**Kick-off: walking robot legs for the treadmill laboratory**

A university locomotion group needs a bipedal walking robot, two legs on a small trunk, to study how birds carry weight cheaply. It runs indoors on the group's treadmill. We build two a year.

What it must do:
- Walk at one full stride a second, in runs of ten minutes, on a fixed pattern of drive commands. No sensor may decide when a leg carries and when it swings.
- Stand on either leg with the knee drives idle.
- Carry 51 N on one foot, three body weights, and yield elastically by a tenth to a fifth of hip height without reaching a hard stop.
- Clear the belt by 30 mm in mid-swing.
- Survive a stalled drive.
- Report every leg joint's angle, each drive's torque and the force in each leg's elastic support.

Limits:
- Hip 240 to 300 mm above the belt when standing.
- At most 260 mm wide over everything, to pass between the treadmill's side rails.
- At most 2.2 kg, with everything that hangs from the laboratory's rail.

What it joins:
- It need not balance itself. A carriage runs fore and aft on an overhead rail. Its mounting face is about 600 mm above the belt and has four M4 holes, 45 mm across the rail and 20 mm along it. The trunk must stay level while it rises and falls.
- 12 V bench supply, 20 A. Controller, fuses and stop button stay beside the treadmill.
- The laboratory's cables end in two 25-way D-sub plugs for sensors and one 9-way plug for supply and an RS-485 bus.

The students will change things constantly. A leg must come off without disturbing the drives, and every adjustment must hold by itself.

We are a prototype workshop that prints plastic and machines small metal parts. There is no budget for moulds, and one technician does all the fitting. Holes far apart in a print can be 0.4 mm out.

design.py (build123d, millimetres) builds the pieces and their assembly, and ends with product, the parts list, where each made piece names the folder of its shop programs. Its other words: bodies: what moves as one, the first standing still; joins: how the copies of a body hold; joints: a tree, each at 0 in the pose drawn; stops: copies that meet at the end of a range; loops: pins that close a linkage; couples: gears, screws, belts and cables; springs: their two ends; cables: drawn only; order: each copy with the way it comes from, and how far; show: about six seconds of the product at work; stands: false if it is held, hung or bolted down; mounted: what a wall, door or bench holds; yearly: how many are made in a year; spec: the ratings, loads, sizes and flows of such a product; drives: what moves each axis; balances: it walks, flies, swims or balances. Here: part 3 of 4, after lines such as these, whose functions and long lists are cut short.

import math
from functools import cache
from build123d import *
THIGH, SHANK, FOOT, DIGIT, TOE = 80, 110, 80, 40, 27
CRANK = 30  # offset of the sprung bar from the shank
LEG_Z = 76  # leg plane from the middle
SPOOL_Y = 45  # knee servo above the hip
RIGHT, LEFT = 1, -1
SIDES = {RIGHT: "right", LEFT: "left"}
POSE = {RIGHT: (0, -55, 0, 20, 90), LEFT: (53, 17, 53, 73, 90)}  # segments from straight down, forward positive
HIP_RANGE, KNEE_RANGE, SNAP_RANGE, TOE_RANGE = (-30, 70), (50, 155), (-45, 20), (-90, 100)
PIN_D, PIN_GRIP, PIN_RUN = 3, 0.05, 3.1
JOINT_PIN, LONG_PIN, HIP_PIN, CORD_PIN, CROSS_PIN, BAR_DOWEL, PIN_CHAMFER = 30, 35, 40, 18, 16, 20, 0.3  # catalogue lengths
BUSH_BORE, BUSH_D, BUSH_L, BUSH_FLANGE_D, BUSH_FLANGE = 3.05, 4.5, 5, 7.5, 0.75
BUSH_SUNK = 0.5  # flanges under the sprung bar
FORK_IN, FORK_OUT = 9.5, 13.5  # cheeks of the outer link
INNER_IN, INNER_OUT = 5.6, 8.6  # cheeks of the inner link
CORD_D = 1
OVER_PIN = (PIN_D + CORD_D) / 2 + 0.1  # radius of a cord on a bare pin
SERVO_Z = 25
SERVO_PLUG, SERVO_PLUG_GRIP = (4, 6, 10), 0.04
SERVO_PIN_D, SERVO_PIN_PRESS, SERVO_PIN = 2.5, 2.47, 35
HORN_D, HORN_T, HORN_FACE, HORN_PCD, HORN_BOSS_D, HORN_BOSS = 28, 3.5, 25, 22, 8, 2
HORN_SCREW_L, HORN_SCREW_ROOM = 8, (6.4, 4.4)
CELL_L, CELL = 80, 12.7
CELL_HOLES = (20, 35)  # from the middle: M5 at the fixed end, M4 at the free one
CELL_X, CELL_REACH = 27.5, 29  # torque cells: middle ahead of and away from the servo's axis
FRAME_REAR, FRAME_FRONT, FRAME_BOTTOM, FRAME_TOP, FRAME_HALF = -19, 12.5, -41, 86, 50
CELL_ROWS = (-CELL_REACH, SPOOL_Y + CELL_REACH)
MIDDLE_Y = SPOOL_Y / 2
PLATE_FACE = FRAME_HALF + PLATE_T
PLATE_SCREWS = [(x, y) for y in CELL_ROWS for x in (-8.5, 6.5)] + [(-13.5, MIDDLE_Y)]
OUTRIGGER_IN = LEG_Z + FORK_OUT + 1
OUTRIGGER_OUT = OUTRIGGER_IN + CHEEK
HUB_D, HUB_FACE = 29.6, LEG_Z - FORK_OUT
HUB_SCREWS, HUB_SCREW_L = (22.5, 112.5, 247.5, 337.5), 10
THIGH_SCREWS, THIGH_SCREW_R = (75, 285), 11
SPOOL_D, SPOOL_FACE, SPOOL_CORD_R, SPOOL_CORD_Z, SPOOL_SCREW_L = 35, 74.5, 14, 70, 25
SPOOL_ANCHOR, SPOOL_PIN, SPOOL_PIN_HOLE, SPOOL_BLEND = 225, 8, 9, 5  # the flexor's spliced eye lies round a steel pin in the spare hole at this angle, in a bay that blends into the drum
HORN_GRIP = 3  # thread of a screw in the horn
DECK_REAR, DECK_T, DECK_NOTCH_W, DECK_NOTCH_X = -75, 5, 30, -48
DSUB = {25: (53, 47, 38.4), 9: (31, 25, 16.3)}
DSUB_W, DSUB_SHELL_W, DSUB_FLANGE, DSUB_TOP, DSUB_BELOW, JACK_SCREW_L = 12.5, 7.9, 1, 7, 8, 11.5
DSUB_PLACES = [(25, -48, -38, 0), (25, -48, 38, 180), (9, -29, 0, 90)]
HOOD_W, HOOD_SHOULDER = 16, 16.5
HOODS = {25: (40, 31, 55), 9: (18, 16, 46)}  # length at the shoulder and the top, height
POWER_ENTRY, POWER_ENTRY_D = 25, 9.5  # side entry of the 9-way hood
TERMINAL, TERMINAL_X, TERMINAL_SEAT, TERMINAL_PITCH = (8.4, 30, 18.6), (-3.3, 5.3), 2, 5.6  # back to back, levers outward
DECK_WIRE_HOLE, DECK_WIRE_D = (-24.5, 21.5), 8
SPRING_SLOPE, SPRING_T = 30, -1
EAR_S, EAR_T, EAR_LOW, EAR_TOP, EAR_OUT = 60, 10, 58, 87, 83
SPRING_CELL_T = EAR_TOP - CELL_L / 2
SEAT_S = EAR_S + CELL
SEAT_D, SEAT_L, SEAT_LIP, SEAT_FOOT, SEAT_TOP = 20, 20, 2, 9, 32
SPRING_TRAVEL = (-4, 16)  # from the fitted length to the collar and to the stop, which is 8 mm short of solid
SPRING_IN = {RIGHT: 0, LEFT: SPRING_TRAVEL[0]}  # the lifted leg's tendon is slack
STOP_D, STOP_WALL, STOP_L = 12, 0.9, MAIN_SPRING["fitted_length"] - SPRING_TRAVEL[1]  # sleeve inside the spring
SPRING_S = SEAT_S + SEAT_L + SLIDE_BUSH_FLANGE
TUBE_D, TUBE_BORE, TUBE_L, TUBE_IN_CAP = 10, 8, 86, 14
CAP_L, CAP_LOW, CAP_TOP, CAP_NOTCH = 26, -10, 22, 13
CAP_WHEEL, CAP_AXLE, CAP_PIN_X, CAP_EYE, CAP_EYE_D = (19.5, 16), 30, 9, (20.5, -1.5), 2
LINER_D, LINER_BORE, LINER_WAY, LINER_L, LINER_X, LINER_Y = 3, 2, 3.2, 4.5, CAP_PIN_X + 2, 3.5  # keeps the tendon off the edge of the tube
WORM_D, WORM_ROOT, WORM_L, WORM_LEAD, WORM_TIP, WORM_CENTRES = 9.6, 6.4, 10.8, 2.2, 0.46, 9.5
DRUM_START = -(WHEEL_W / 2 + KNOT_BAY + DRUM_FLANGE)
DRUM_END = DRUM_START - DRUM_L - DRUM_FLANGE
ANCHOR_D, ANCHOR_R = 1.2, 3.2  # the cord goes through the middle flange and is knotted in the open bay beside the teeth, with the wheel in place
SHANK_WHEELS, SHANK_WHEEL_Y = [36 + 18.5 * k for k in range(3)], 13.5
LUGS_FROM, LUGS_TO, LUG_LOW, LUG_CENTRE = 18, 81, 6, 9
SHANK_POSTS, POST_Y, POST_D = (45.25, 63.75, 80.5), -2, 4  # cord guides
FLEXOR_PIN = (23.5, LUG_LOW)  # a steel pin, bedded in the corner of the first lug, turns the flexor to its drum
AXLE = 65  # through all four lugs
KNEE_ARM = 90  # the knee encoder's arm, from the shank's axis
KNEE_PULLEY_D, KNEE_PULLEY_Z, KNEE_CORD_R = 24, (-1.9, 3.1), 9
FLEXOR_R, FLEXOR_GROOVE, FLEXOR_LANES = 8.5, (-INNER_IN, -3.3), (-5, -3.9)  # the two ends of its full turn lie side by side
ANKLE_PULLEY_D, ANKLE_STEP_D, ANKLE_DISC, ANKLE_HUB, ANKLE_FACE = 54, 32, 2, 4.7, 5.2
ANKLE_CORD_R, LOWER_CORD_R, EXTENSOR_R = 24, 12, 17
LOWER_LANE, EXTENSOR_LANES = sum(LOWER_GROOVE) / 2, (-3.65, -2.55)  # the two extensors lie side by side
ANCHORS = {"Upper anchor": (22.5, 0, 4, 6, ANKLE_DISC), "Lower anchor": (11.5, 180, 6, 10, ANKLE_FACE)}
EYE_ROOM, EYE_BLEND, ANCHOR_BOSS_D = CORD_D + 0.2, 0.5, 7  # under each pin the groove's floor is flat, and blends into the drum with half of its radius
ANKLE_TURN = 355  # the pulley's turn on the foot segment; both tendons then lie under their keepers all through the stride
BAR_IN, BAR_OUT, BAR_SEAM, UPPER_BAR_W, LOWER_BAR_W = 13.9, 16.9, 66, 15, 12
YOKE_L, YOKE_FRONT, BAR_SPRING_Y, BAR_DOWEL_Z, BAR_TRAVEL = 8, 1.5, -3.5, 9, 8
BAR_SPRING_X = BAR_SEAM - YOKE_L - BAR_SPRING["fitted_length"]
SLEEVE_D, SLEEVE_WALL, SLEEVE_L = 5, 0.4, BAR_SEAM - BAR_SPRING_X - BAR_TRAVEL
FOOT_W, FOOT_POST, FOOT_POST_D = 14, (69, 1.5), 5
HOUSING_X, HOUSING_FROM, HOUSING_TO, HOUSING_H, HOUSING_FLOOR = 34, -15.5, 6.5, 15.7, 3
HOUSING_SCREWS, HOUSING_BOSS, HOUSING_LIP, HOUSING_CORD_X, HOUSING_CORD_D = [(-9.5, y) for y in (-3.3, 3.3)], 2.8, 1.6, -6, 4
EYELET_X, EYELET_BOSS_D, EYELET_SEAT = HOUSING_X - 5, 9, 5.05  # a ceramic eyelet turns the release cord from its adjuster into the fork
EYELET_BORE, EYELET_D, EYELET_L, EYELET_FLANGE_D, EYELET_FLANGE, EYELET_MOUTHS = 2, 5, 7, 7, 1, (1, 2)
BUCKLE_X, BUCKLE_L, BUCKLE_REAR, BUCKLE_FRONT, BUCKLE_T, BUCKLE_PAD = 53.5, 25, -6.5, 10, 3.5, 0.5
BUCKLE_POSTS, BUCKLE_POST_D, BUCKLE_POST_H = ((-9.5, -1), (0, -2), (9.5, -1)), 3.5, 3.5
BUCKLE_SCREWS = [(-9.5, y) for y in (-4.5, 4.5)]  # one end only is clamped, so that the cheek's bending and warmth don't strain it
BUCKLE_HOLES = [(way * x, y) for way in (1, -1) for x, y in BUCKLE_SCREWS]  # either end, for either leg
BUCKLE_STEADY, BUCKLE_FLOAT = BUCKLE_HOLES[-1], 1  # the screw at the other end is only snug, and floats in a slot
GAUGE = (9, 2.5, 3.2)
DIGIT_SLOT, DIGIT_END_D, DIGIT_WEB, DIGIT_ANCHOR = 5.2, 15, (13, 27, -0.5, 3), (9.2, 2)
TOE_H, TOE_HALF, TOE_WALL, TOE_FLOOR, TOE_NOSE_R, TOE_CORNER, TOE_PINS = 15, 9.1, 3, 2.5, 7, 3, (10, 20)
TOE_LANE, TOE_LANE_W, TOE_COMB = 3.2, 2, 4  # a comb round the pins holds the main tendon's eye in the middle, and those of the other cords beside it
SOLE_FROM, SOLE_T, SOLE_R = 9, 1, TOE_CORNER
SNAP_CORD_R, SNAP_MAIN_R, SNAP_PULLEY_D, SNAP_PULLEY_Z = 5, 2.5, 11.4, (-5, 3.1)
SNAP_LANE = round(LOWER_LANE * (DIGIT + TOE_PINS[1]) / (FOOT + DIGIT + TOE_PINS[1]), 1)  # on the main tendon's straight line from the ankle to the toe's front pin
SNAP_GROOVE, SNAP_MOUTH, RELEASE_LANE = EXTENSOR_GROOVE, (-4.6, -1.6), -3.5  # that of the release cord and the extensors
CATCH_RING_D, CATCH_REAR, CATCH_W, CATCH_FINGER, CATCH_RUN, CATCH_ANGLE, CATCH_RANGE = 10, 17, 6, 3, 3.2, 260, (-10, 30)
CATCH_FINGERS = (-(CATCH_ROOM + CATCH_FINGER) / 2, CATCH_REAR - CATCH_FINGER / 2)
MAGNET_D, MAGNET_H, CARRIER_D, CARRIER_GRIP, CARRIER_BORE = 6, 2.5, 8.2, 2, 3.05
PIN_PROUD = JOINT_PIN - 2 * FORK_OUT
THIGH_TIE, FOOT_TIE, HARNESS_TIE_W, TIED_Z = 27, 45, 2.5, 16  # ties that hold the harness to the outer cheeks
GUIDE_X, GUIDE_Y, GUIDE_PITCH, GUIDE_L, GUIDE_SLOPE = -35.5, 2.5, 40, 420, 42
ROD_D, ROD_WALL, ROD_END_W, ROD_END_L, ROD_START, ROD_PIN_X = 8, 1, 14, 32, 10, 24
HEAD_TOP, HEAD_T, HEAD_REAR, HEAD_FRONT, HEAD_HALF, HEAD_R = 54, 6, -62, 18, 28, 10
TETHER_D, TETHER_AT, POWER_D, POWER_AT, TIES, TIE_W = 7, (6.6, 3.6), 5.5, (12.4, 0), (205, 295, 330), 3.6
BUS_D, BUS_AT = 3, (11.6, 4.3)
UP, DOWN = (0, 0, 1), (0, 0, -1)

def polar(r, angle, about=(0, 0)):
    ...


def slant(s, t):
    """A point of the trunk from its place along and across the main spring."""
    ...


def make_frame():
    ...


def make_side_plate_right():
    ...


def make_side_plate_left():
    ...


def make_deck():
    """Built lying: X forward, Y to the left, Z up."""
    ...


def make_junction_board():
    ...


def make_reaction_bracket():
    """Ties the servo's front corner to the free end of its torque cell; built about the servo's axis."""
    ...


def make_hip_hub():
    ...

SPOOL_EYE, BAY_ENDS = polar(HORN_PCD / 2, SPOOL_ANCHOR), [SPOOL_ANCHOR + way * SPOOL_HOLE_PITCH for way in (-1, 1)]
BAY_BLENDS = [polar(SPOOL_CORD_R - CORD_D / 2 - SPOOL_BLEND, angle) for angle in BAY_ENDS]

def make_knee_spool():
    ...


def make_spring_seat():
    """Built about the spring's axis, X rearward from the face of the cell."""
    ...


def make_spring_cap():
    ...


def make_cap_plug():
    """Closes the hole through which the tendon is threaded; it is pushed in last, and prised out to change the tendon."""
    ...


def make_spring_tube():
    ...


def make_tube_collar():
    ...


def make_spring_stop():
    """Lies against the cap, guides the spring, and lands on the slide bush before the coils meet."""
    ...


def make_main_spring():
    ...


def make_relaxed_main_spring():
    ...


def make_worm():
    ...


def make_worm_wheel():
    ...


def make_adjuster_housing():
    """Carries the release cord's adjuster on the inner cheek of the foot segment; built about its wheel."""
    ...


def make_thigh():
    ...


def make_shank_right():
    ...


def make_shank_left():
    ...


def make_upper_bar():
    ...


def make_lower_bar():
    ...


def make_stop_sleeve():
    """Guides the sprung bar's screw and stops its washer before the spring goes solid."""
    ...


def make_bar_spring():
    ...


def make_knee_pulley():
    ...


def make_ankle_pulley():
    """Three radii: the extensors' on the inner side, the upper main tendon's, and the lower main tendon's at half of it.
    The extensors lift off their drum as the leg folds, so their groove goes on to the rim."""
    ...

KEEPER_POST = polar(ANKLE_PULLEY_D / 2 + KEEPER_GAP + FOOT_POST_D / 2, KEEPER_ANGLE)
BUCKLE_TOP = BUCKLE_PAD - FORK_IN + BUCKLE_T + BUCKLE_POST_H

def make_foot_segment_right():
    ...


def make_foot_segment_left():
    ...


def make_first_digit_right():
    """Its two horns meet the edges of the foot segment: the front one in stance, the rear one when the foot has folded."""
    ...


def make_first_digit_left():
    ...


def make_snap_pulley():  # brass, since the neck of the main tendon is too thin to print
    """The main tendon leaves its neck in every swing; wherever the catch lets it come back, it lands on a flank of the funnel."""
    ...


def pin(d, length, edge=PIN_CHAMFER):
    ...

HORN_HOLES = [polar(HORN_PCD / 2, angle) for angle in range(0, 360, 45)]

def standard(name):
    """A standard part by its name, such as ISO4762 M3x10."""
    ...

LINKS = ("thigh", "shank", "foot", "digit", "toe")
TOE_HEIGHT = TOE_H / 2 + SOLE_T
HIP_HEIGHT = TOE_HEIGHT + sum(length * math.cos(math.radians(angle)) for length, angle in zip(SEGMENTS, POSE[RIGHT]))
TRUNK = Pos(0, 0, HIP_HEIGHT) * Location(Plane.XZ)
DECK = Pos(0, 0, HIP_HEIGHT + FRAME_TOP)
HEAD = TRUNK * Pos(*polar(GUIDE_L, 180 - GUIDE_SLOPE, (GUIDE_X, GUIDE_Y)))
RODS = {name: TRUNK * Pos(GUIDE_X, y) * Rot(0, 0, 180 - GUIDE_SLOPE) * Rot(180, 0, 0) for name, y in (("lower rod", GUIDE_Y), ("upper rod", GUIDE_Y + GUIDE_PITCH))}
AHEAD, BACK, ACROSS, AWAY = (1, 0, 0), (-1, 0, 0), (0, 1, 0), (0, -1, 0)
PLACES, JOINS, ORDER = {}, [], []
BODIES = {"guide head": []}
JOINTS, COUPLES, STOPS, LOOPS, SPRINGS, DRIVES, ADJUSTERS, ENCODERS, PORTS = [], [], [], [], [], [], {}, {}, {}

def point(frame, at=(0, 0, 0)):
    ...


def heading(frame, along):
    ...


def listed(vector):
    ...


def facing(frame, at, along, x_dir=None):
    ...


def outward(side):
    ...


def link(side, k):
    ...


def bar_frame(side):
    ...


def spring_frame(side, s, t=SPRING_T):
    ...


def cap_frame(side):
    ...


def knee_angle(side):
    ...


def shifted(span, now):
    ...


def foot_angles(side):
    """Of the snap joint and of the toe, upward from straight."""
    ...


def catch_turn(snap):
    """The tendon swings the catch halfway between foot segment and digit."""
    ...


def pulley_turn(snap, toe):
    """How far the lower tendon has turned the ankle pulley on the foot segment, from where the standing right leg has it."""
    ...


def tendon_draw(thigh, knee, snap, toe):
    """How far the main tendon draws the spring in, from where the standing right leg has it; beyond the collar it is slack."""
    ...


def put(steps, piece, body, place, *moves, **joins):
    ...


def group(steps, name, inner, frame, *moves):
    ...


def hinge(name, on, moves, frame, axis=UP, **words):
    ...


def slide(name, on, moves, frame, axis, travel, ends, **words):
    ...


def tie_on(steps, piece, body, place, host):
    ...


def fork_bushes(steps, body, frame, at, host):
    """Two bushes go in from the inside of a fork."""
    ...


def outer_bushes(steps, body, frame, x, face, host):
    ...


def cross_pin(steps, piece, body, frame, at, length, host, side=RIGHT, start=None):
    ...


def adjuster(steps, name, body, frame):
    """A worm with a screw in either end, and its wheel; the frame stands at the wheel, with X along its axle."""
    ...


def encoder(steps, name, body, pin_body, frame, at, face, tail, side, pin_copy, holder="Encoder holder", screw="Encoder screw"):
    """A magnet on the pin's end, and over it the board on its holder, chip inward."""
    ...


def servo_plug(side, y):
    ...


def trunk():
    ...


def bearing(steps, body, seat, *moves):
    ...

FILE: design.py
def flank(side):
    """Hub, side plate and spool of one side."""
    word, steps = SIDES[side], []
    seat = link(side, 0) * outward(side) * Pos(0, 0, FRAME_HALF - LEG_Z)
    hub = put(steps, "Hip hub", f"{word} thigh", seat)
    for angle in THIGH_SCREWS:
        put(steps, "Insert M3", f"{word} thigh", seat * Pos(*polar(THIGH_SCREW_R, angle), HUB_FACE - FRAME_HALF), (0, 0, 15), press=hub)
    inner, outer = bearing(steps, f"{word} thigh", seat, (0, 0, -15))
    group(ORDER, f"{word} hub", steps, seat, (0, 0, 20))
    for angle in HUB_SCREWS:
        put(ORDER, "Hub screw", f"{word} thigh", seat * Pos(*polar(HORN_PCD / 2, angle), HUB_SCREW_L - HORN_GRIP), (0, 0, 25))
    steps, seat = [], TRUNK * Pos(0, SPOOL_Y, side * FRAME_HALF) * outward(side)
    plate = put(steps, f"Side plate {word}", "trunk", TRUNK)
    upper = bearing(steps, f"{word} spool", seat, (0, 0, -15))
    put(steps, "Bush", "trunk", facing(TRUNK, (0, 0, side * OUTRIGGER_IN), (0, 0, -side), AHEAD), (0, 0, 6), (40, 0, 0), press=plate)
    group(ORDER, f"{word} side plate", steps, seat, (0, 0, 25))
    for spot in PLATE_SCREWS:
        put(ORDER, "Plate screw", "trunk", facing(TRUNK, (*spot, side * PLATE_FACE), (0, 0, side)), (0, 0, 55))
    steps, clocked = [], seat * Rot(0, 0, 0 if side == RIGHT else -2 * SPOOL_ANCHOR)
    spool = put(steps, "Knee spool", f"{word} spool", clocked)
    cross_pin(steps, "Flexor anchor", f"{word} spool", clocked * Pos(0, 0, SPOOL_CORD_Z - FRAME_HALF), SPOOL_EYE, SPOOL_PIN, spool)
    group(ORDER, f"{word} spool", steps, seat, (0, 0, 50))
    for angle in range(0, 360, 90):
        put(ORDER, "Spool screw", f"{word} spool", seat * Pos(*polar(HORN_PCD / 2, angle), SPOOL_SCREW_L - HORN_GRIP), (0, 0, 35))
    JOINS.extend([[inner, hub, "press"], [outer, plate, "press"], [upper[0], spool, "press"], [upper[1], plate, "press"]])
    hinge(f"{word} spool", "trunk", f"{word} spool", TRUNK * Pos(0, SPOOL_Y, side * FRAME_HALF))

def main_spring(side):
    word, unit, steps = SIDES[side], [], []
    body, cell, at_seat, at_cap = f"{word} spring cap", spring_frame(side, EAR_S + CELL / 2, SPRING_CELL_T), spring_frame(side, SEAT_S), cap_frame(side)
    put(unit, "Load cell", "trunk", cell * Rot(0, 0, -90))
    seat = put(unit, "Spring seat", "trunk", at_seat, (20, 0, 0))
    for hole in CELL_HOLES:
        put(unit, "Seat screw", "trunk", facing(at_seat, (SEAT_FOOT, SPRING_CELL_T - hole - SPRING_T, 0), AHEAD), (0, 0, 35))
    bush = put(unit, "Slide bush", "trunk", facing(at_seat, (SEAT_L, 0, 0), AHEAD), (0, 0, 30), press=seat)
    along = facing(at_cap, (TUBE_IN_CAP - TUBE_L, 0, 0), AHEAD, DOWN)
    guide = put(steps, "Spring tube", body, along)
    collar = put(steps, "Tube collar", body, along, (0, 0, -15), glue=guide)
    group(unit, f"{word} spring tube", steps, along, (0, 0, -TUBE_L - 10))
    sleeve = put(unit, "Spring stop", body, facing(at_cap, (-STOP_L, 0, 0), AHEAD), (0, 0, 45), glue=guide)
    spring = put(unit, "Relaxed main spring" if SPRING_IN[side] else "Main spring", "trunk", facing(spring_frame(side, SPRING_S), (0, 0, 0), AHEAD), (0, 0, 65))
    cap = put(unit, "Spring cap", body, at_cap, (25, 0, 0))
    cross_pin(unit, "Cross pin", body, at_cap, (CAP_PIN_X, 0), CROSS_PIN, cap)
    put(unit, "Cord liner", body, facing(at_cap, (LINER_X, LINER_Y, 0), ACROSS), (0, 0, 25), glue=cap)
    adjuster(unit, f"{word} main", body, at_cap * Pos(*CAP_WHEEL))
    put(unit, "Cap axle", body, facing(at_cap, (CAP_L - CAP_AXLE, CAP_WHEEL[1], 0), AHEAD), (0, 0, CAP_AXLE + 10), press=cap)
    group(ORDER, f"{word} main spring", unit, at_seat, (30, 0, 0))
    for hole in CELL_HOLES:
        put(ORDER, "Ear screw", "trunk", facing(spring_frame(side, EAR_S - EAR_T, SPRING_CELL_T + hole), (0, 0, 0), BACK), (0, 0, 30))
    # the cap can also turn with its tube
    slide(f"{word} spring", "trunk", body, at_seat * Pos(SEAT_L / 2, 0), BACK, shifted(SPRING_TRAVEL, SPRING_IN[side]), ([collar, seat], [sleeve, bush]), holds_by="load")
    SPRINGS.append({"copy": spring, "from": ["trunk", listed(point(spring_frame(side, SPRING_S)))], "to": [body, listed(point(at_cap))]})
    return cap


def sprung_bar(leg, side):
    word, frame, steps, inner = SIDES[side], bar_frame(side), [], []
    top, low = f"{word} upper bar", f"{word} lower bar"
    on_axis = lambda x, along=AHEAD, z=0: facing(frame, (x, BAR_SPRING_Y, z), along)
    upper = put(steps, "Upper bar", top, frame)
    sleeve = put(steps, "Stop sleeve", top, on_axis(BAR_SEAM - SLEEVE_L), (0, 0, 45), glue=upper)
    lower = put(inner, "Lower bar", low, frame)
    put(inner, "Insert M4", low, on_axis(BAR_SEAM + YOKE_L), (0, 0, 55), press=lower)
    for z in (-BAR_DOWEL_Z, BAR_DOWEL_Z):
        put(inner, "Bar dowel", low, on_axis(BAR_SEAM + YOKE_L - BAR_DOWEL, AHEAD, z), (0, 0, -20), press=lower)
    group(steps, low, inner, frame, (25, 0, 0))
    spring = put(steps, "Bar spring", top, on_axis(BAR_SPRING_X), (0, 0, -70))
    washer = put(steps, "Bar washer", low, on_axis(BAR_SPRING_X, BACK), (0, 0, 40))
    put(steps, "Bar screw", low, on_axis(BAR_SPRING_X - 0.8, BACK), (0, 0, 90))
    group(leg, f"{word} sprung bar", steps, frame, (0, -60, 0))
    cross_pin(leg, "Long pin", top, frame, (0, 0), LONG_PIN, upper, side)
    cross_pin(leg, "Long pin", low, frame, (SHANK, 0), LONG_PIN, lower, side)
    hinge(f"{word} bar", f"{word} thigh", top, frame)
    slide(f"{word} bar slide", top, low, frame * Pos(BAR_SEAM, BAR_SPRING_Y), AHEAD, (0, BAR_TRAVEL), ([upper, lower], [washer, sleeve]), after={f"{word} knee": 0})
    LOOPS.append({"between": [low, f"{word} foot"], "at": listed(point(frame, (SHANK, 0, 0))), "axis": listed(heading(frame, UP))})
    SPRINGS.append({"copy": spring, "from": [low, listed(point(on_axis(BAR_SPRING_X)))], "to": [top, listed(point(on_axis(BAR_SEAM - YOKE_L)))]})


def foot_segment(side):
    word, frame, steps = SIDES[side], link(side, 2), []
    body = f"{word} foot"
    foot = put(steps, f"Foot segment {word}", body, frame)
    outer_bushes(steps, body, frame, -CRANK, FORK_OUT - BUSH_SUNK, foot)
    for x in (0, FOOT):
        fork_bushes(steps, body, frame, (x, 0), foot)
    put(steps, "Eyelet", body, facing(frame, (EYELET_X, 0, side * (HOUSING_BOSS - FORK_IN)), (0, 0, side), AWAY), (0, 0, EYELET_L), (20, 0, 0), glue=foot)
    seat = facing(frame, (HOUSING_X, 0, -side * (FORK_OUT + HOUSING_H)), (0, side, 0), AHEAD)
    housing = put(steps, "Adjuster housing", body, seat, (0, 15, 0))
    for x, z in HOUSING_SCREWS:
        put(steps, "Housing screw", body, facing(seat, (x, HOUSING_FLOOR - HOUSING_H, z), ACROSS), (0, 0, 30))
    adjuster(steps, f"{word} release", body, seat)
    put(steps, "Housing axle", body, facing(seat, (HOUSING_FROM, 0, 0), AHEAD), (0, 0, 30), press=housing)
    inner, seat = [], facing(frame, (BUCKLE_X, 0, side * (BUCKLE_PAD - FORK_IN)), (0, 0, side), (side, 0, 0))
    buckle = put(inner, "Buckle", body, seat)
    put(inner, "Strain gauge", body, seat * Pos(0, BUCKLE_FRONT + GAUGE[1] / 2, (BUCKLE_T - GAUGE[2]) / 2), (0, 10, 0), glue=buckle)
    group(steps, f"{word} buckle", inner, seat, (0, 25, 0))
    for x, y in (*BUCKLE_SCREWS, BUCKLE_STEADY):
        put(steps, "Buckle screw", body, facing(frame, (BUCKLE_X + x, y, -side * FORK_OUT), (0, 0, -side)), (0, 0, 30))
    return foot, steps


def digits(side):
    word, frame, tip, steps, inner = SIDES[side], link(side, 3), link(side, 4), [], []
    digit = put(steps, f"First digit {word}", f"{word} digit", frame)
    outer_bushes(steps, f"{word} digit", frame, DIGIT, FORK_OUT, digit)
    cross_pin(steps, "Cord pin", f"{word} digit", frame, DIGIT_ANCHOR, CORD_PIN, digit)
    toe = put(inner, "Toe", f"{word} toe", tip)
    for x in TOE_PINS:
        cross_pin(inner, "Cord pin", f"{word} toe", tip, (x, 0), CORD_PIN, toe)
    put(inner, "Sole", f"{word} toe", facing(tip, ((SOLE_FROM + TOE) / 2, -TOE_H / 2, 0), AWAY, AHEAD), (0, 0, 10), glue=toe)
    group(steps, f"{word} toe", inner, frame, (30, 0, 0))
    toe_pin = cross_pin(steps, "Joint pin", f"{word} toe", tip, (0, 0), JOINT_PIN, toe, side, -FORK_OUT)
    inner, seat = [], frame * Rot(0, 0, CATCH_ANGLE) * outward(side)
    put(inner, "Snap pulley", f"{word} snap pulley", seat)
    put(inner, "Tendon catch", f"{word} catch", seat, (0, 0, 15))
    group(steps, f"{word} catch", inner, frame, (-25, 0, 0))
    return digit, toe, toe_pin, steps


def leg(side, servos):
    word, steps, inner = SIDES[side], [], []
    frames, bodies = [link(side, k) for k in range(5)], [f"{word} {name}" for name in LINKS]
    shank = put(steps, f"Shank {word}", bodies[1], frames[1])
    cross_pin(steps, "Cross pin", bodies[1], frames[1], FLEXOR_PIN, CROSS_PIN, shank, side)
    for name, x in zip(("flexor", "first extensor", "second extensor"), SHANK_WHEELS):
        adjuster(steps, f"{word} {name}", bodies[1], frames[1] * Pos(x, SHANK_WHEEL_Y))
    put(steps, "Adjuster axle", bodies[1], facing(frames[1], (LUGS_TO - AXLE, SHANK_WHEEL_Y, 0), AHEAD), (0, 0, AXLE + 45), press=shank)
    outer_bushes(steps, bodies[1], frames[1], 0, INNER_OUT, shank)
    seat = frames[1] * outward(side)
    pulley = put(inner, "Knee pulley", f"{word} knee pulley", seat)
    put(inner, "Bush", f"{word} knee pulley", seat * Pos(0, 0, KNEE_PULLEY_Z[1] - BUSH_FLANGE), (0, 0, 15), press=pulley)
    group(steps, f"{word} knee pulley", inner, seat, (-30, 0, 0))
    inner = []
    thigh = put(inner, "Thigh", bodies[0], frames[0] * outward(side))
    outer_bushes(inner, bodies[0], frames[0], THIGH - CRANK, FORK_OUT - BUSH_SUNK, thigh)
    group(steps, bodies[0], inner, frames[0], (-30, 0, 0))
    knee_pin = cross_pin(steps, "Joint pin", bodies[0], frames[1], (0, 0), JOINT_PIN, thigh, side, -FORK_OUT)
    inner, seat = [], frames[2] * Rot(0, 0, ANKLE_TURN + pulley_turn(*foot_angles(side))) * outward(side)
    pulley = put(inner, "Ankle pulley", f"{word} ankle pulley", seat)
    outer_bushes(inner, f"{word} ankle pulley", seat, 0, ANKLE_HUB, pulley)
    for anchor, (radius, angle, _, length, end) in ANCHORS.items():
        cross_pin(inner, anchor, f"{word} ankle pulley", seat, polar(radius, angle), length, pulley, start=end - length)
    group(steps, f"{word} ankle pulley", inner, frames[1], (45, 0, 0))
    foot, inner = foot_segment(side)
    digit, toe, toe_pin, lower = digits(side)
    group(inner, f"{word} digits", lower, frames[2], (30, 0, 0))
    snap_pin = cross_pin(inner, "Joint pin", bodies[3], frames[3], (0, 0), JOINT_PIN, digit, side, -FORK_OUT)
    group(steps, bodies[2], inner, frames[2], (10, -50, 0))  # the ankle pulley passes between the two keepers
    ankle_pin = cross_pin(steps, "Joint pin", bodies[1], frames[2], (0, 0), JOINT_PIN, shank, side, -FORK_OUT)
    sprung_bar(steps, side)
    encoder(steps, f"{word} knee", bodies[1], bodies[0], frames[1], (0, 0), FORK_OUT, KNEE_ARM, side, knee_pin, "Knee holder", "Knee encoder screw")
    encoder(steps, f"{word} ankle", bodies[2], bodies[1], frames[2], (0, 0), FORK_OUT, 180, side, ankle_pin)
    encoder(steps, f"{word} snap", bodies[2], bodies[3], frames[2], (FOOT, 0), FORK_OUT, 180, side, snap_pin)
    encoder(steps, f"{word} toe", bodies[3], bodies[4], frames[3], (DIGIT, 0), FORK_OUT, 180, side, toe_pin)
    group(ORDER, f"{word} leg", steps, frames[0], (80, 0, 0))
    for angle in THIGH_SCREWS:
        seat = facing(frames[0], (*polar(THIGH_SCREW_R, angle), -side * FORK_IN), (0, 0, side))
        put(ORDER, "Thigh screw", bodies[0], seat, (0, 0, 45))
    # to take a leg off, this pin is gripped between the thigh's cheeks and drawn outward with its magnet
    hip_pin = cross_pin(ORDER, "Hip pin", bodies[0], frames[0], (0, 0), HIP_PIN, thigh, side, OUTRIGGER_OUT - LEG_Z + PIN_PROUD - HIP_PIN)
    encoder(ORDER, f"{word} hip", "trunk", bodies[0], TRUNK, (0, 0), OUTRIGGER_OUT, 90, side, hip_pin)
    for k, x, host in ((2, FOOT_TIE, foot), (0, THIGH_TIE, thigh)):
        tie_on(ORDER, "Harness tie", bodies[k], frames[k] * Pos(x, 0) * outward(side), host)

    angles = POSE[side]
    hinge(f"{word} hip", "trunk", bodies[0], frames[0], range=shifted(HIP_RANGE, angles[0]))
    hinge(f"{word} knee", bodies[0], bodies[1], frames[1], range=shifted(KNEE_RANGE, knee_angle(side)), after={f"{word} bar slide": 0})
    hinge(f"{word} ankle", bodies[1], bodies[2], frames[2], after={f"{word} bar slide": 0})
    for name, k, span, pair in (("snap", 3, SNAP_RANGE, [digit, foot]), ("toe", 4, TOE_RANGE, [toe, digit])):
        span = shifted(span, angles[k] - angles[k - 1])
        hinge(f"{word} {name}", bodies[k - 1], bodies[k], frames[k], range=span, holds_by="load")
        STOPS.extend({"joint": f"{word} {name}", "at": at, "between": pair} for at in span)
    # the cords limit the turn of the ankle pulley and of the catch, which have no stops
    hinge(f"{word} knee pulley", bodies[0], f"{word} knee pulley", frames[1])
    hinge(f"{word} ankle pulley", bodies[2], f"{word} ankle pulley", frames[2])
    hinge(f"{word} snap pulley", bodies[3], f"{word} snap pulley", frames[3])
    hinge(f"{word} catch", bodies[3], f"{word} catch", frames[3], range=list(CATCH_RANGE), holds_by="load")
    # the flexor only pulls; weight and main tendon open the knee as it is paid out
    ratio = FLEXOR_R / SPOOL_CORD_R
    COUPLES.append({"follows": f"{word} spool", "drive": f"{word} knee", "ratio": -ratio, "cable": True})
    for name, y, gearing in (("hip", 0, 1), ("knee", SPOOL_Y, ratio)):
        DRIVES.append({"joint": f"{word} {name}", "by": servos[side, y], "rated": round(SERVO_RATED * gearing, 2), "peak": round(SERVO_STALL * gearing, 2), "speed": round(SERVO_SPEED / gearing)})


def guide():
    for name, frame in RODS.items():
        steps = []
        rod = put(steps, "Guide rod", name, frame)
        ends = [frame, frame * Pos(GUIDE_L, 0) * Rot(0, 0, 180)]
        for k, end in enumerate(ends):
            ends[k] = put(steps, "Rod end", name, end, (-35, 0, 0), glue=rod)
            cross_pin(steps, "Cross pin", name, end, (ROD_PIN_X, 0), CROSS_PIN, ends[k])
        group(ORDER, name, steps, frame, (30, 0, 0))
        cross_pin(ORDER, "Guide pin", name, frame, (0, 0), JOINT_PIN, ends[0])
        ROD_TOPS[name] = ends[1]
    steps = []
    head = put(steps, "Guide head", "guide head", HEAD)
    for y in (0, GUIDE_PITCH):
        for way in (1, -1):
            put(steps, "Bush", "guide head", facing(HEAD, (0, y, way * FORK_IN), (0, 0, -way), AHEAD), (0, 0, 6), (30, 0, 0), press=head)
    group(ORDER, "guide head", steps, HEAD, (-40, 0, 0))
    cross_pin(ORDER, "Guide pin", "upper rod", HEAD, (0, GUIDE_PITCH), JOINT_PIN, ROD_TOPS["upper rod"])
    lower_pin = cross_pin(ORDER, "Joint pin", "lower rod", HEAD, (0, 0), JOINT_PIN, ROD_TOPS["lower rod"], RIGHT, -FORK_OUT)
    encoder(ORDER, "guide", "guide head", "lower rod", HEAD, (0, 0), FORK_OUT, 90, RIGHT, lower_pin)
    for ways, x, y, angle in DSUB_PLACES:
        seat = DECK * Pos(x, y, DECK_T) * Rot(0, 0, angle)
        put(ORDER, f"Plug {ways}", "trunk", seat, (0, 0, 20))
        for end in (-DSUB[ways][1] / 2, DSUB[ways][1] / 2):
            put(ORDER, "Hood screw", "trunk", seat * Pos(end, 0, HOOD_SHOULDER), (0, 0, 50))
    for x in TIES:
        tie_on(ORDER, "Cable tie", "upper rod", RODS["upper rod"] * Pos(x, 0), BODIES["upper rod"][0])
    JOINTS[:0] = [{"name": name, "type": "hinge", "on": on, "moves": moves, "at": listed(point(frame)), "axis": listed(heading(TRUNK, UP)), **words} for name, on, moves, frame, words in (
        ("guide", "guide head", "lower rod", HEAD, {"range": list(GUIDE_RANGE), "holds_by": "load", "after": {"right knee": -60, "right bar slide": 0}}),
        ("trunk pivot", "lower rod", "trunk", RODS["lower rod"], {}),
        ("upper rod", "guide head", "upper rod", HEAD * Pos(0, GUIDE_PITCH), {}))]
    LOOPS.append({"between": ["upper rod", "trunk"], "at": listed(point(RODS["upper rod"])), "axis": listed(heading(TRUNK, UP))})


SERVO_RATED, SERVO_STALL, SERVO_SPEED = 1.2, 6, 378  # N m lasting, N m stalled, degrees a second at 12 V
GUIDE_RANGE, ROD_TOPS = (-6, 12), {}
SERVOS, CAPS = trunk(), {}
for side in SIDES:
    flank(side)
    CAPS[side] = main_spring(side)
for side, word in SIDES.items():
    leg(side, SERVOS)
    put(ORDER, "Cap plug", f"{word} spring cap", facing(cap_frame(side), (CAP_L, 0, 0), AHEAD), (0, 0, 10), press=CAPS[side])  # once the cords are threaded
guide()
JOINTS.sort(key=lambda joint: [word in joint["name"] for word in ("worm", "wheel", "catch", "pulley", "slide", "bar", "toe", "snap", "ankle", "knee")])


# ======== Cords: 1 mm polyethylene; their spliced eyes and knots, and the sag of slack ones, are left out
def stop(body, frame, at, along):
    return [body, listed(point(frame, at)), listed(heading(frame, along).normalized())]


def sheave(enters, leaves, frame, at, r, lead=0):
    """A cord passes round this place: anticlockwise in the side view if r is positive. With a lead it takes a full turn, and moves so far sideways."""
    return enters, leaves, point(TRUNK.inverse() * frame, at), r, lead


def reeved(*sheaves, start=None, end=None):
    """The taut way of a cord over its sheaves; start and end are the angles at which it is made fast on the first and the last."""
    ways = []
    for (*_, a, ra, _), (*_, b, rb, _) in zip(sheaves, sheaves[1:]):
        ways.append(math.degrees(math.atan2(b.Y - a.Y, b.X - a.X) + math.asin((ra - rb) / math.hypot(b.X - a.X, b.Y - a.Y))))
    quarter = [math.copysign(90, s[3]) for s in sheaves]
    ways = [ways[0] if start is None else start + quarter[0], *ways, ways[-1] if end is None else end + quarter[-1]]
    through = []
    for (enters, leaves, centre, r, lead), first, last in zip(sheaves, ways, ways[1:]):
        sense = math.copysign(1, r)
        wrap = (sense * (last - first) + 30) % 360 - 30 if r else 0
        wrap += 360 * (lead != 0 and wrap < 180)
        steps = math.ceil(wrap / 60)
        marks = [(enters, first + ((last - first + 180) % 360 - 180) / 2)] if wrap * abs(r) < 100 else [(enters if 2 * k < steps else leaves, first + sense * wrap * k / steps) for k in range(steps + 1)]
        through += [stop(body, TRUNK, (*polar(r, way - 90, (centre.X, centre.Y)), centre.Z + lead * k / len(marks[1:] or marks)), (*polar(1, way), 0)) for k, (body, way) in enumerate(marks)]
    return through


def wound(name, side=1):
    """Three turns on an adjuster's drum, from its anchor to where the cord leaves toward the worm's side."""
    body, frame = ADJUSTERS[name]
    r, through = ANCHOR_R, []
    for k in range(13):
        y, z = polar(r, 90 * (k + 1))
        through.append(stop(body, frame, (DRUM_START - 0.6 - 0.26 * k, y, side * z), (-0.17, -z, side * y)))
    return through


def turned_round(through):
    return [[body, at, [-v for v in along]] for body, at, along in through[::-1]]


def cords(side):
    word = SIDES[side]
    frames, (thigh, shank, foot, digit, toe) = [link(side, k) for k in range(5)], [f"{word} {name}" for name in LINKS]
    cap, at_cap, pulley = f"{word} spring cap", cap_frame(side), f"{word} ankle pulley"
    turn = ANKLE_TURN + pulley_turn(*foot_angles(side))
    on = lambda k, r, z=0, bodies=("trunk", thigh, shank, foot, digit, toe): sheave(bodies[k], bodies[k + 1], frames[k], (0, 0, side * z), r)
    fast = lambda body, k, x, y, z: sheave(body, body, frames[k], (x, y, side * z), 0)
    over = lambda body, k, at, d, z, way=1: sheave(body, body, frames[k], (*at, side * z), way * (OVER_PIN + (d - PIN_D) / 2))
    post = lambda x, z: over(shank, 1, (x, POST_Y), POST_D, z)
    eyes = [over(pulley, 2, polar(radius, turn + angle), d, z) for (radius, angle, d, *_), z in zip(ANCHORS.values(), (0, LOWER_LANE))]
    under = [POSE[side][2] + 90 + turn + angle for _, angle, *_ in ANCHORS.values()]
    stretched = [post(SHANK_POSTS[0], 0), over(foot, 2, (-CRANK, 0), PIN_D, 0, -1)] * (knee_angle(side) > 138)  # a straight leg lays it on the sprung bar's pin
    upper = wound(f"{word} main") + reeved(
        sheave(cap, cap, at_cap, (LINER_X, LINER_Y + LINER_L, 0), 0), sheave(cap, cap, at_cap, (CAP_PIN_X, 0, 0), OVER_PIN), on(0, -OVER_PIN), on(1, -KNEE_CORD_R),
        *stretched, sheave(shank, pulley, frames[2], (0, 0, 0), ANKLE_CORD_R), eyes[0], end=under[0])
    lower = reeved(eyes[1], sheave(pulley, foot, frames[2], (0, 0, side * LOWER_LANE), LOWER_CORD_R), on(3, SNAP_MAIN_R, SNAP_LANE), on(4, OVER_PIN, SNAP_LANE * TOE_PINS[1] / (DIGIT + TOE_PINS[1])),
                   fast(toe, 4, TOE_PINS[1], -OVER_PIN, 0), start=under[1])
    drum = [x + DRUM_END + 1.6 for x in SHANK_WHEELS]
    on_spool = lambda at, d: sheave(f"{word} spool", f"{word} spool", TRUNK * Pos(0, SPOOL_Y), (*at, side * SPOOL_CORD_Z), -OVER_PIN - (d - PIN_D) / 2)
    flexor = reeved(on_spool(SPOOL_EYE, PIN_D), on_spool(BAY_BLENDS[0], 2 * SPOOL_BLEND),
                    sheave(f"{word} spool", "trunk", TRUNK, (0, SPOOL_Y, side * SPOOL_CORD_Z), -SPOOL_CORD_R), on(0, OVER_PIN, FLEXOR_LANES[0]),
                    sheave(thigh, shank, frames[1], (0, 0, side * FLEXOR_LANES[0]), FLEXOR_R, side * (FLEXOR_LANES[1] - FLEXOR_LANES[0])),
                    over(shank, 1, FLEXOR_PIN, PIN_D, -ANCHOR_R), fast(shank, 1, drum[0], SHANK_WHEEL_Y, -ANCHOR_R), start=SPOOL_ANCHOR + 180)[:-1]
    flexor += turned_round(wound(f"{word} flexor", -side))
    extensors, corners = [], [polar(way * (CATCH_W - CATCH_FINGER) / 2, CATCH_ANGLE + 90, polar(CATCH_FINGERS[0], CATCH_ANGLE)) for way in (-1, 1)]
    for k, (name, z) in enumerate(zip(("first", "second"), EXTENSOR_LANES)):
        ends = ([on(3, -SNAP_CORD_R, z), fast(digit, 3, DIGIT_ANCHOR[0], DIGIT_ANCHOR[1] + OVER_PIN, z)],
                [*(over(digit, 3, corner, CATCH_FINGER, z) for corner in corners), fast(toe, 4, TOE_PINS[1], OVER_PIN, -TOE_LANE)])[k]
        ankle = [post(SHANK_POSTS[2], z), on(2, -EXTENSOR_R, z), over(foot, 2, KEEPER_POST, FOOT_POST_D, z), *(fast(foot, 2, x, SNAP_CORD_R, z) for x in (HOUSING_X, FOOT_POST[0]))]
        extensors.append(wound(f"{word} {name} extensor", -side) + reeved(fast(shank, 1, drum[k + 1], SHANK_WHEEL_Y, z), post(SHANK_POSTS[k], z), *ankle, *ends)[1:])
    mouth, level = HOUSING_BOSS - FORK_IN + EYELET_FLANGE, BUCKLE_TOP - BUCKLE_POST_H / 2
    release = wound(f"{word} release") + [stop(foot, frames[2], (EYELET_X + x, 0, side * z), (0, 0, side)) for x, z in ((-0.3, mouth - EYELET_L), (0.3, mouth - EYELET_MOUTHS[1]))]
    release += reeved(fast(foot, 2, EYELET_X + EYELET_BORE / 2 + EYELET_MOUTHS[1], -0.6, mouth + EYE_ROOM / 2),
                      *[over(foot, 2, (BUCKLE_X + x, y), BUCKLE_POST_D, level, 1 if x else -1) for x, y in BUCKLE_POSTS],
                      on(3, SNAP_CORD_R, RELEASE_LANE), on(4, OVER_PIN, -TOE_LANE), fast(toe, 4, TOE_PINS[0], -OVER_PIN, -TOE_LANE))
    return [{"d": CORD_D, "finish": "#d8d08a plastic", "through": through} for through in (upper, lower, flexor, *extensors, release)]


# ======== Leads
def draped(marks):
    """A lead through (body, point) marks; a mark with a direction of its own keeps it."""
    spots = [Vector(mark[1]) for mark in marks]
    ways = [(b - a).normalized() for a, b in zip(spots, spots[1:])]
    return [[mark[0], listed(spot), listed(Vector(mark[2]).normalized() if len(mark) > 2 else (before + after).normalized())]
            for mark, spot, before, after in zip(marks, spots, [ways[0], *ways], [*ways, ways[-1]])]


def lead(d, colour, marks):
    return {"d": d, "finish": f"{colour} plastic", "through": draped(marks)}


def on_trunk(side, *spots):
    return [("trunk", point(TRUNK, (x, y, side * z)), *[heading(TRUNK, (a, b, side * c)) for a, b, c in along]) for x, y, z, *along in spots]


CUPS = FRAME_TOP + DECK_T - DSUB_BELOW
WIRE_D, WIRE_COLOURS = 1.3, ("#b02a30", "#e6e2dc", "#7a2a44", "#222222", "#a83238", "#d8d8d8", "#40306a", "#cfc8c0", "#c8742c", "#e6e2dc", "#222222")


def at_port(side, piece, k, way, offset=0):
    """The mouth of a plug under the junction board; way is 1 for a lead that starts there and -1 for one that ends."""
    plug = PORTS[side, piece][k]
    return "trunk", point(plug, (0, offset, 0)), heading(plug, (0, 0, way))


def harness(side):
    """From the leg's junction board to its five encoders, a supply pair and a signal triple each, and to its buckle. It crosses the leg's plane above the hip, and stays outside it."""
    word = SIDES[side]
    frames = {"trunk": TRUNK * Pos(0, 0, side * LEG_Z), f"{word} upper bar": bar_frame(side), **{f"{word} {name}": link(side, k) for k, name in enumerate(LINKS)}}
    thigh, bar, foot, digit = (f"{word} {name}" for name in ("thigh", "upper bar", "foot", "digit"))
    shelf = [("trunk", -44, 62, -32, 1.2), ("trunk", -36, 46, -13, 1.2), ("trunk", -24, 33, 9, 1), ("trunk", -5, 30, 24, 1), ("trunk", 13, 16, 26, 1.6)]
    toes = [(foot, 28, -1, 20, 1), (foot, FOOT_TIE, 0, TIED_Z, 1), (foot, 58, -5, 21, 1), (foot, 78, -14, 24, 1), (digit, 18, -6, 25, 1)]
    tied = shelf + [(thigh, 8, 14, 25, 1.8), (thigh, THIGH_TIE, 0, TIED_Z, 1)]
    if side == RIGHT:
        way = tied + [(thigh, 52, -8, 22, 1), (bar, 26, -11, 22, 2.6), (bar, 47, -19, 22, 3.2), (bar, 75, -20, 22, 2), (bar, 116, -16, 22, 1), (foot, -13, -27, 22, 1.8), (foot, 13, -16, 21, 1.4)] + toes
    else:
        way = tied + [(thigh, 41, -12, 24, 1), (bar, 6, -35, 26, 1), (bar, 19, -41, 26, 1), (bar, 32, -22, 25, 1), (bar, 62, -2, 25, 1.5), (bar, 100, -4, 25, 1), (foot, -14, -14, 23, 1.2), (foot, 12, -10, 21, 1)] + toes
    targets = [("toe", way), ("snap", way[:-2]), ("ankle", way[:-6]), ("knee", way[:len(tied) + (side == RIGHT)]), ("hip", shelf[:-1])]
    leads = []
    for k, colour in enumerate(WIRE_COLOURS):
        name, marks = targets[k // 2] if k < 2 * len(targets) else ("buckle", way[:-5])
        centre = draped([(body, point(frames[body], (x, y, side * z)), *[heading(frames[body], AHEAD)] * (z == TIED_Z)) for body, x, y, z, _ in (shelf if name == "hip" else way)])
        across, out = (k % 4 - 1.5) * 1.4, (k // 4 - 1) * 1.4
        through = [at_port(side, "Bridge socket", 0, 1) if name == "buckle" else at_port(side, "Encoder socket", k // 2, 1, 1.5 if k % 2 else -1.5)]
        for (body, at, along), (*_, spread) in zip(centre, marks):
            normal = Vector(along).cross(heading(TRUNK, UP)).normalized()
            through.append((body, Vector(at) + normal * across * spread + normal.cross(Vector(along)) * side * out))
        if name == "buckle":
            gauge = (BUCKLE_X - GAUGE[0] / 2, BUCKLE_FRONT + GAUGE[1] / 2, side * (BUCKLE_PAD - FORK_IN + BUCKLE_T / 2))
            through += [(foot, point(frames[foot], (x, y, side * z))) for x, y, z in ((28, 8, 20), (35, 19, 8), (40, 15, -5))] + [(foot, point(frames[foot], gauge), heading(frames[foot], AHEAD))]
        else:
            body, plug = ENCODERS[f"{word} {name}"]
            end, axis = point(plug, (0, 1.5 if k % 2 else -1.5, 0)), heading(plug, UP)
            back = through[-1][1] - end
            back = (back - axis * back.dot(axis)).normalized()
            through += [(body, end + axis * 5 + back * 5.5, -back), (body, end, -axis)]
        leads.append(lead(WIRE_D, colour, through))
    return leads


def trunk_leads(side):
    power_x, (hole_x, hole_z) = DSUB_PLACES[2][1], DECK_WIRE_HOLE
    ports, leads = FRAME_TOP + DECK_T + TERMINAL_SEAT + TERMINAL[2], []
    for k, y in enumerate((0, SPOOL_Y)):
        plug, lane = servo_plug(side, y), 2 * k - 1
        for n, (d, colour) in enumerate(((1.6, "#222222"), (1.6, "#b02a30"), (WIRE_D, "#303030"), (WIRE_D, "#909090"))):  # ground, 12 V, D+, D-
            z = SERVO_Z + 2.4 * (n - 1.5)
            start = point(TRUNK.inverse() * plug, (0, 0, SERVO_PLUG[1]))
            marks = on_trunk(side, (start.X, start.Y, z, (0, -lane, 0)), (start.X - 7, MIDDLE_Y - lane * 1.6, z, BACK), (FRAME_REAR, MIDDLE_Y - lane * 1.6, z, BACK), (-27 - lane * 1.6, 34, z))
            if n < 2:
                x = power_x + 1.4 * (2 * n - 1)
                marks += on_trunk(side, (x - 3 - lane, 60, 18 + 2 * k), (x, CUPS, 1.4 + 2.8 * k, ACROSS))
            else:
                x, z = hole_x - lane * 1.1, hole_z + 2.2 * (n - 2.5)
                port = (TERMINAL_X[n - 2], ports - 6, (2 - k) * TERMINAL_PITCH)
                marks += on_trunk(side, (x, FRAME_TOP - 6, z, ACROSS), (x, ports - 8, z, ACROSS), ((x + port[0]) / 2 + 1, ports + 7, (z + port[2]) / 2), (port[0], ports + 0.5, port[2], AWAY), (*port, AWAY))
            leads.append(lead(d, colour, marks))
    rear = CELL_X - CELL_L / 2
    cells = [on_trunk(side, (*slant(EAR_S + CELL / 2, EAR_LOW - 6), LEG_Z - CELL / 2, DOWN), (-46, 66, 56), (-52, 66, 38)),
             on_trunk(side, (rear, CELL_ROWS[0], SERVO_Z, BACK), (FRAME_REAR, CELL_ROWS[0], SERVO_Z, BACK), (-26, -16, 25), (-25, 15, 38), (-38, 55, 33)),
             on_trunk(side, (rear, CELL_ROWS[1], SERVO_Z, BACK), (FRAME_REAR - 1, CELL_ROWS[1], SERVO_Z, BACK), (-29, 67, 28))]
    return leads + [lead(2, "#222222", [*marks, at_port(side, "Bridge socket", k, -1)]) for k, marks in enumerate(cells, 1)]

def tether():
    rod, top = RODS["upper rod"], FRAME_TOP + DECK_T
    tied = lambda y, z: [("upper rod", point(rod, (x, y, z)), heading(rod, AHEAD)) for x in TIES]
    at_head = lambda *spots: [("guide head", point(HEAD, spot)) for spot in spots]
    _, socket_x, socket_z, _ = DSUB_PLACES[1]
    _, power_x, _, _ = DSUB_PLACES[2]
    leads = []
    for side, colour in ((RIGHT, "#7c3040"), (LEFT, "#6a4450")):
        mouth = top + HOODS[25][2]
        marks = on_trunk(side, (socket_x, mouth - 8, socket_z, ACROSS), (socket_x, mouth, socket_z, ACROSS), (socket_x - 24, mouth + 20, socket_z - 6), (-118, mouth + 1 - 4 * side, 18), (-152, mouth + 14, 9))
        leads.append(lead(TETHER_D, colour, marks + tied(TETHER_AT[0], -side * TETHER_AT[1]) + at_head((34, 30, side * 17), (-10, 36, side * 30), (HEAD_REAR, 38, side * 24))))
    for d, at, rise, out in ((POWER_D, POWER_AT, -BUS_D / 2, 0), (BUS_D, BUS_AT, POWER_D / 2, 5)):  # the supply and the RS-485 pair share the 9-way hood
        y, z = top + POWER_ENTRY + rise, -at[1]
        marks = on_trunk(RIGHT, (power_x - 2, y, 0, BACK), (power_x - 14, y, 0, BACK), (-80, 120 + rise, z / 2), (-124, 141, z), (-156, 166, z))
        leads.append(lead(d, "#1a1a1a", marks + tied(*at) + at_head((42 + out, 34, 10), (10, 30, 36 + out), (HEAD_REAR, 31, 30 + out))))
    ports = top + TERMINAL_SEAT + TERMINAL[2]
    for n, x in enumerate(TERMINAL_X):  # D+ and D-, from the 9-way socket round the deck's edge to the terminals
        leads.append(lead(1.6, "#1a1a1a", on_trunk(RIGHT, (power_x - 1.4, CUPS, 5.5 * (2 * n - 1), AWAY), (-38 - 4 * n, 69 - 3 * n, 16), (-48 - 4 * n, 68 - 3 * n, 50), (-48 + 4 * n, 92, 56 + 3 * n), (-30, 115 - 3 * n, 52),
                                                   (x - 8, ports + 10, 20), (x, ports + 0.5, 0, AWAY), (x, ports - 6, 0, AWAY))))
    body, plug = ENCODERS["guide"]
    for y, colour in zip((-1.5, 1.5), WIRE_COLOURS):
        leads.append(lead(WIRE_D, colour, [(body, point(plug, (0, y, 0)), heading(plug, UP)), (body, point(plug, (7, y, 7)))] + at_head((-25, 26 - y, 32), (HEAD_REAR, 34 - y, 20))))
    return leads


# ======== One stride: thigh, knee (None: the toe is on the ground), snap joint, toe (None: flat)
# Clutch: bending the knee from 144 to 62 degrees takes up 47 mm of tendon, and to 50 degrees 54 mm; the folded foot frees 30 mm of the lower tendon, which the ankle pulley doubles.
# Release: its cord gives 60 N/mm and is wound up to 45 N with the thigh upright. Under an upright ground force the joint holds there while the cord pulls less than 4 times
#   the load on the toe, so down to 11 N, against 19 to 21 N of weight. 4 degrees further back, with the other toe down, the cord pulls 54 N and the joint lets go below 18 N;
STRIDE = [(0, None, 20, None), (-4, None, 20, None), (-10, 100, -35, 20), (42, 62, -45, -85),
          (53, 144, 20, 17), (32, None, 20, None), (22, None, 20, None), (11, None, 20, None)]
BOUNCE = (0, 0.4, 0, -0.4)  # of the guide


def stride(k):
    bounce = BOUNCE[k % len(BOUNCE)]
    height = HIP_HEIGHT + GUIDE_L * (math.sin(math.radians(GUIDE_SLOPE)) - math.sin(math.radians(GUIDE_SLOPE - bounce))) - 1.5 * (k % 4 > 0)
    move = {"guide": bounce}
    for side, word in SIDES.items():
        thigh, knee, snap, toe = STRIDE[(k + (side == LEFT) * len(STRIDE) // 2) % len(STRIDE)]
        if knee is None:
            rest = height - TOE_HEIGHT - (THIGH + FOOT) * math.cos(math.radians(thigh)) - DIGIT * math.cos(math.radians(thigh + snap))
            knee, toe = 180 - thigh - math.degrees(math.acos(rest / SHANK)), 90 - thigh - snap
        now, spring = foot_angles(side), max(tendon_draw(thigh, knee, snap, toe), SPRING_TRAVEL[0])
        moves = {"hip": thigh - POSE[side][0], "knee": knee - knee_angle(side), "snap": snap - now[0], "toe": toe - now[1], "spring": spring - SPRING_IN[side],
                 "ankle pulley": pulley_turn(snap, toe) - pulley_turn(*now), "catch": catch_turn(snap), "bar slide": 0}
        move |= {f"{word} {joint}": round(value, 1) for joint, value in moves.items()}
    return {"move": move, "seconds": 0.4, "steady": True}


IVORY, BLACK, RED = "#e9e5d6 plastic", "#1e1e20 plastic", "#e0232a plastic"
MADE = {  # material, finish
    "Frame": ("ABS", IVORY), "Side plate right": ("ABS", BLACK), "Side plate left": ("ABS", BLACK), "Deck": ("ABS", BLACK), "Reaction bracket": ("ABS", IVORY),
    "Hip hub": ("ABS", IVORY), "Knee spool": ("ABS", RED), "Spring seat": ("ABS", IVORY), "Spring cap": ("ABS", IVORY), "Cap plug": ("acetal (POM)", BLACK),
    "Spring tube": ("stainless steel 304", "stainless steel"), "Tube collar": ("stainless steel 303", "stainless steel"), "Main spring": ("spring steel", "#4f7a2e paint"),
    "Relaxed main spring": ("spring steel", "#4f7a2e paint"), "Spring stop": ("aluminium 6061-T6", "aluminium"), "Junction board": ("FR4", "#1a1a1a plastic"),
    "Worm": ("brass C360", "brass"), "Worm wheel": ("free-cutting steel 11SMnPb30", "blackened steel"), "Adjuster housing": ("ABS", IVORY),
    "Thigh": ("ABS", IVORY), "Shank right": ("ABS", IVORY), "Shank left": ("ABS", IVORY), "Upper bar": ("ABS", IVORY), "Lower bar": ("ABS", IVORY),
    "Stop sleeve": ("brass C260", "brass"), "Bar spring": ("spring steel", "blackened steel"), "Knee pulley": ("ABS", BLACK), "Ankle pulley": ("ABS", BLACK),
    "Foot segment right": ("ABS", IVORY), "Foot segment left": ("ABS", IVORY), "First digit right": ("ABS", IVORY), "First digit left": ("ABS", IVORY),
    "Snap pulley": ("brass C360", "brass"), "Tendon catch": ("ABS", IVORY), "Toe": ("ABS", IVORY), "Sole": ("rubber NR", "black rubber"), "Buckle": ("aluminium 7075-T6", "aluminium"),
    "Encoder holder": ("ABS", IVORY), "Knee holder": ("ABS", IVORY), "Encoder board": ("FR4", "#dedbd2 plastic"), "Magnet carrier": ("ABS", IVORY),
    "Guide bracket": ("ABS", IVORY), "Guide head": ("ABS", IVORY), "Rod end": ("ABS", IVORY), "Guide rod": ("aluminium 6061-T6", "aluminium")}
PINS = {"Joint pin": (PIN_D, JOINT_PIN), "Long pin": (PIN_D, LONG_PIN), "Hip pin": (PIN_D, HIP_PIN), "Cord pin": (PIN_D, CORD_PIN), "Cross pin": (PIN_D, CROSS_PIN), "Bar dowel": (PIN_D, BAR_DOWEL),
        "Servo pin": (SERVO_PIN_D, SERVO_PIN), "Adjuster axle": (PIN_D, AXLE), "Cap axle": (PIN_D, CAP_AXLE), "Housing axle": (PIN_D, HOUSING_TO - HOUSING_FROM),
        "Flexor anchor": (PIN_D, SPOOL_PIN), **{anchor: (d, length) for anchor, (_, _, d, length, _) in ANCHORS.items()}}
STANDARD = {  # screws in metal threads take thread locker; those of the worms, the sprung bars and the buckles' free ends, which clamp nothing, a permanent one
    "Insert M3": "INSERT M3x4", "Insert M4": "INSERT M4x6", "Bracket screw": "ISO4762 M3x10", "Reaction screw": "ISO10642 M4x16",
    "Jack nut": "ISO4032 M3", "Deck screw": "ISO4762 M5x20", "Floor screw": "ISO10642 M5x16", "Hub screw": f"ISO4762 M2.5x{HUB_SCREW_L}", "Plate screw": "ISO7380 M4x10",
    "Spool screw": f"ISO4762 M2.5x{SPOOL_SCREW_L}", "Seat screw": "ISO4762 M4x20", "Ear screw": "ISO4762 M5x20",
    "Worm screw": "ISO4762 M3x5", "Bar washer": "ISO7089 M4", "Bar screw": "ISO4762 M4x50", "Housing screw": "TAPPING 2.2x9.5",
    "Horn screw": f"ISO7380 M3x{HORN_SCREW_L}", "Buckle screw": "ISO4762 M2x8", "Thigh screw": "ISO7380 M3x8", "Magnet": f"MAGNET {MAGNET_D}x{MAGNET_H}",
    "Encoder screw": "TAPPING 2.2x13", "Knee encoder screw": "TAPPING 2.2x19", "Hood screw": "ISO7045 M3x14"}


def thread(d, start, end, male=False):
    return {"male": male, "d": d, "pitch": {2: 0.4, 2.5: 0.45, 3: 0.5, 4: 0.7, 5: 0.8}[d], "from": list(start), "to": list(end)}


SERVO, BEARING = "Dynamixel MX-64AR servo 12 V 4.1 A, 200:1 gearbox, RS-485", "ball bearing 6705-2RS 25 x 32 x 4"
UNITS = {
    "Servo case": {"bought": SERVO, "finish": "#18181a plastic", "material": "PA6-GF30", "grams": 150},
    "Servo horn": {"bought": SERVO, "finish": "blackened steel", "material": "aluminium", "grams": 15,
                   "threads": [thread(3, (0, 0, HORN_FACE + HORN_BOSS), (0, 0, HORN_FACE - HORN_SCREW_L)), *(thread(2.5, (*spot, HORN_FACE), (*spot, HORN_FACE - HORN_T)) for spot in HORN_HOLES)]},
    "Servo plug": {"bought": "4-way crimp plug Molex 50-37-5043", "finish": "white plastic", "material": "PA6", "grams": 0.4},
    "Load cell": {"bought": "bar load cell 200 N, 80 x 12.7 x 12.7", "finish": "aluminium", "material": "aluminium", "grams": 28,
                  "threads": [thread(d, (way * x, CELL / 2, 0), (way * x, -CELL / 2, 0)) for x in CELL_HOLES for d, way in ((5, -1), (4, 1))]},
    "Bearing inner ring": {"bought": BEARING, "finish": "steel", "material": "steel", "grams": 3},
    "Bearing outer ring": {"bought": BEARING, "finish": "steel", "material": "steel", "grams": 4},
    "Bush": {"bought": "flanged plain bearing iglidur GFM-0304-05", "finish": "#3a3a3c plastic", "material": "PA6", "grams": 0.1},
    "Slide bush": {"bought": "flanged plain bearing iglidur GFM-1012-17", "finish": "#3a3a3c plastic", "material": "PA6", "grams": 1.2},
    "Cord liner": {"bought": "nylon tube 3 x 2, cut to length", "finish": "white plastic", "material": "PA6", "grams": 0.04},
    "Eyelet": {"bought": f"flanged ceramic eyelet, polished alumina, {EYELET_BORE} x {EYELET_D} x {EYELET_L}", "finish": "white plastic", "material": "ceramic", "grams": 0.45},
    "Socket 25": {"bought": "D-sub socket 25-way, straight board pins", "finish": "zinc steel", "material": "steel", "grams": 11},
    "Socket 9": {"bought": "D-sub socket 9-way 7.5 A, solder cups", "finish": "zinc steel", "material": "steel", "grams": 6},
    "Plug 25": {"bought": "D-sub plug 25-way with metallised hood and cable clamp", "finish": "#d9d7d2 paint", "material": "ABS", "grams": 35},
    "Plug 9": {"bought": "D-sub plug 9-way 7.5 A with metallised hood and cable clamp", "finish": "#b9b5ae paint", "material": "ABS", "grams": 20},
    "Jack screw": {"bought": "D-sub jack screw M3", "finish": "nickel", "material": "brass", "grams": 1.2, "threads": [thread(3, (0, 0, 0), (0, 0, -JACK_SCREW_L), True), thread(3, (0, 0, 6), (0, 0, 0.8))]},
    "Lever terminal": {"bought": "lever terminal WAGO 221-415 32 A", "finish": "clear", "material": "PC", "grams": 4},
    "Encoder socket": {"bought": "5-way socket JST BM05B-SRSS-TB with keyed plug SHR-05V-S", "finish": "#ddd6c4 plastic", "material": "PA6", "grams": 0.15},
    "Bridge socket": {"bought": "4-way socket JST BM04B-SRSS-TB with keyed plug SHR-04V-S", "finish": "#ddd6c4 plastic", "material": "PA6", "grams": 0.13},
    "Strain gauge": {"bought": "potted strain gauge bridge 350 ohm", "finish": "black rubber", "material": "PA6", "grams": 0.2},
    "Bracket dowel": {"bought": "grooved pin ISO 8741 3 x 10", "finish": "steel", "material": "steel", "grams": 0.5},
    "Guide pin": {"bought": f"centre-grooved pin ISO 8742 {PIN_D} x {JOINT_PIN}", "finish": "steel", "material": "steel", "grams": 1.7},
    **{name: {"bought": f"hardened and ground dowel pin ISO 8734 {d:g} x {length:g}", "finish": "steel", "material": "steel"} for name, (d, length) in PINS.items()},
    "Harness tie": {"bought": "cable tie 2.5 x 100", "finish": "white plastic", "material": "PA6", "grams": 0.2, "flexible": True},
    "Cable tie": {"bought": "cable tie 3.6 x 100", "finish": "black plastic", "material": "PA6", "grams": 0.5, "flexible": True}}
THREADS = {"Worm": [thread(3, (0, 0, WORM_L / 2), (0, 0, -WORM_L / 2))], "Buckle": [thread(2, (*spot, 0), (*spot, BUCKLE_T)) for spot in BUCKLE_HOLES]}


def copies(name, piece=None):
    piece = piece or (pin(*PINS[name]) if name in PINS else standard(STANDARD[name]))
    return [place * piece for place in PLACES[name]]


if __name__ == "__main__":
    assembly = Compound(children=[
        *copies("Frame", make_frame()),  # Frame
        *copies("Side plate right", make_side_plate_right()),  # Side plate right
        *copies("Side plate left", make_side_plate_left()),  # Side plate left
        *copies("Deck", make_deck()),  # Deck
        *copies("Junction board", make_junction_board()),  # Junction board
        *copies("Reaction bracket", make_reaction_bracket()),  # Reaction bracket
        *copies("Hip hub", make_hip_hub()),  # Hip hub
        *copies("Knee spool", make_knee_spool()),  # Knee spool
        *copies("Spring seat", make_spring_seat()),  # Spring seat
        *copies("Spring cap", make_spring_cap()),  # Spring cap
        *copies("Cap plug", make_cap_plug()),  # Cap plug
        *copies("Spring tube", make_spring_tube()),  # Spring tube
        *copies("Tube collar", make_tube_collar()),  # Tube collar
        *copies("Main spring", make_main_spring()),  # Main spring
        *copies("Relaxed main spring", make_relaxed_main_spring()),  # Relaxed main spring
        *copies("Spring stop", make_spring_stop()),  # Spring stop
        *copies("Worm", make_worm()),  # Worm
        *copies("Worm wheel", make_worm_wheel()),  # Worm wheel
        *copies("Adjuster housing", make_adjuster_housing()),  # Adjuster housing
        *copies("Thigh", make_thigh()),  # Thigh
        *copies("Shank right", make_shank_right()),  # Shank right
        *copies("Shank left", make_shank_left()),  # Shank left
        *copies("Upper bar", make_upper_bar()),  # Upper bar
        *copies("Lower bar", make_lower_bar()),  # Lower bar
        *copies("Stop sleeve", make_stop_sleeve()),  # Stop sleeve
        *copies("Bar spring", make_bar_spring()),  # Bar spring
        *copies("Knee pulley", make_knee_pulley()),  # Knee pulley
        *copies("Ankle pulley", make_ankle_pulley()),  # Ankle pulley
        *copies("Foot segment right", make_foot_segment_right()),  # Foot segment right
        *copies("Foot segment left", make_foot_segment_left()),  # Foot segment left
        *copies("First digit right", make_first_digit_right()),  # First digit right
        *copies("First digit left", make_first_digit_left()),  # First digit left
        *copies("Snap pulley", make_snap_pulley()),  # Snap pulley
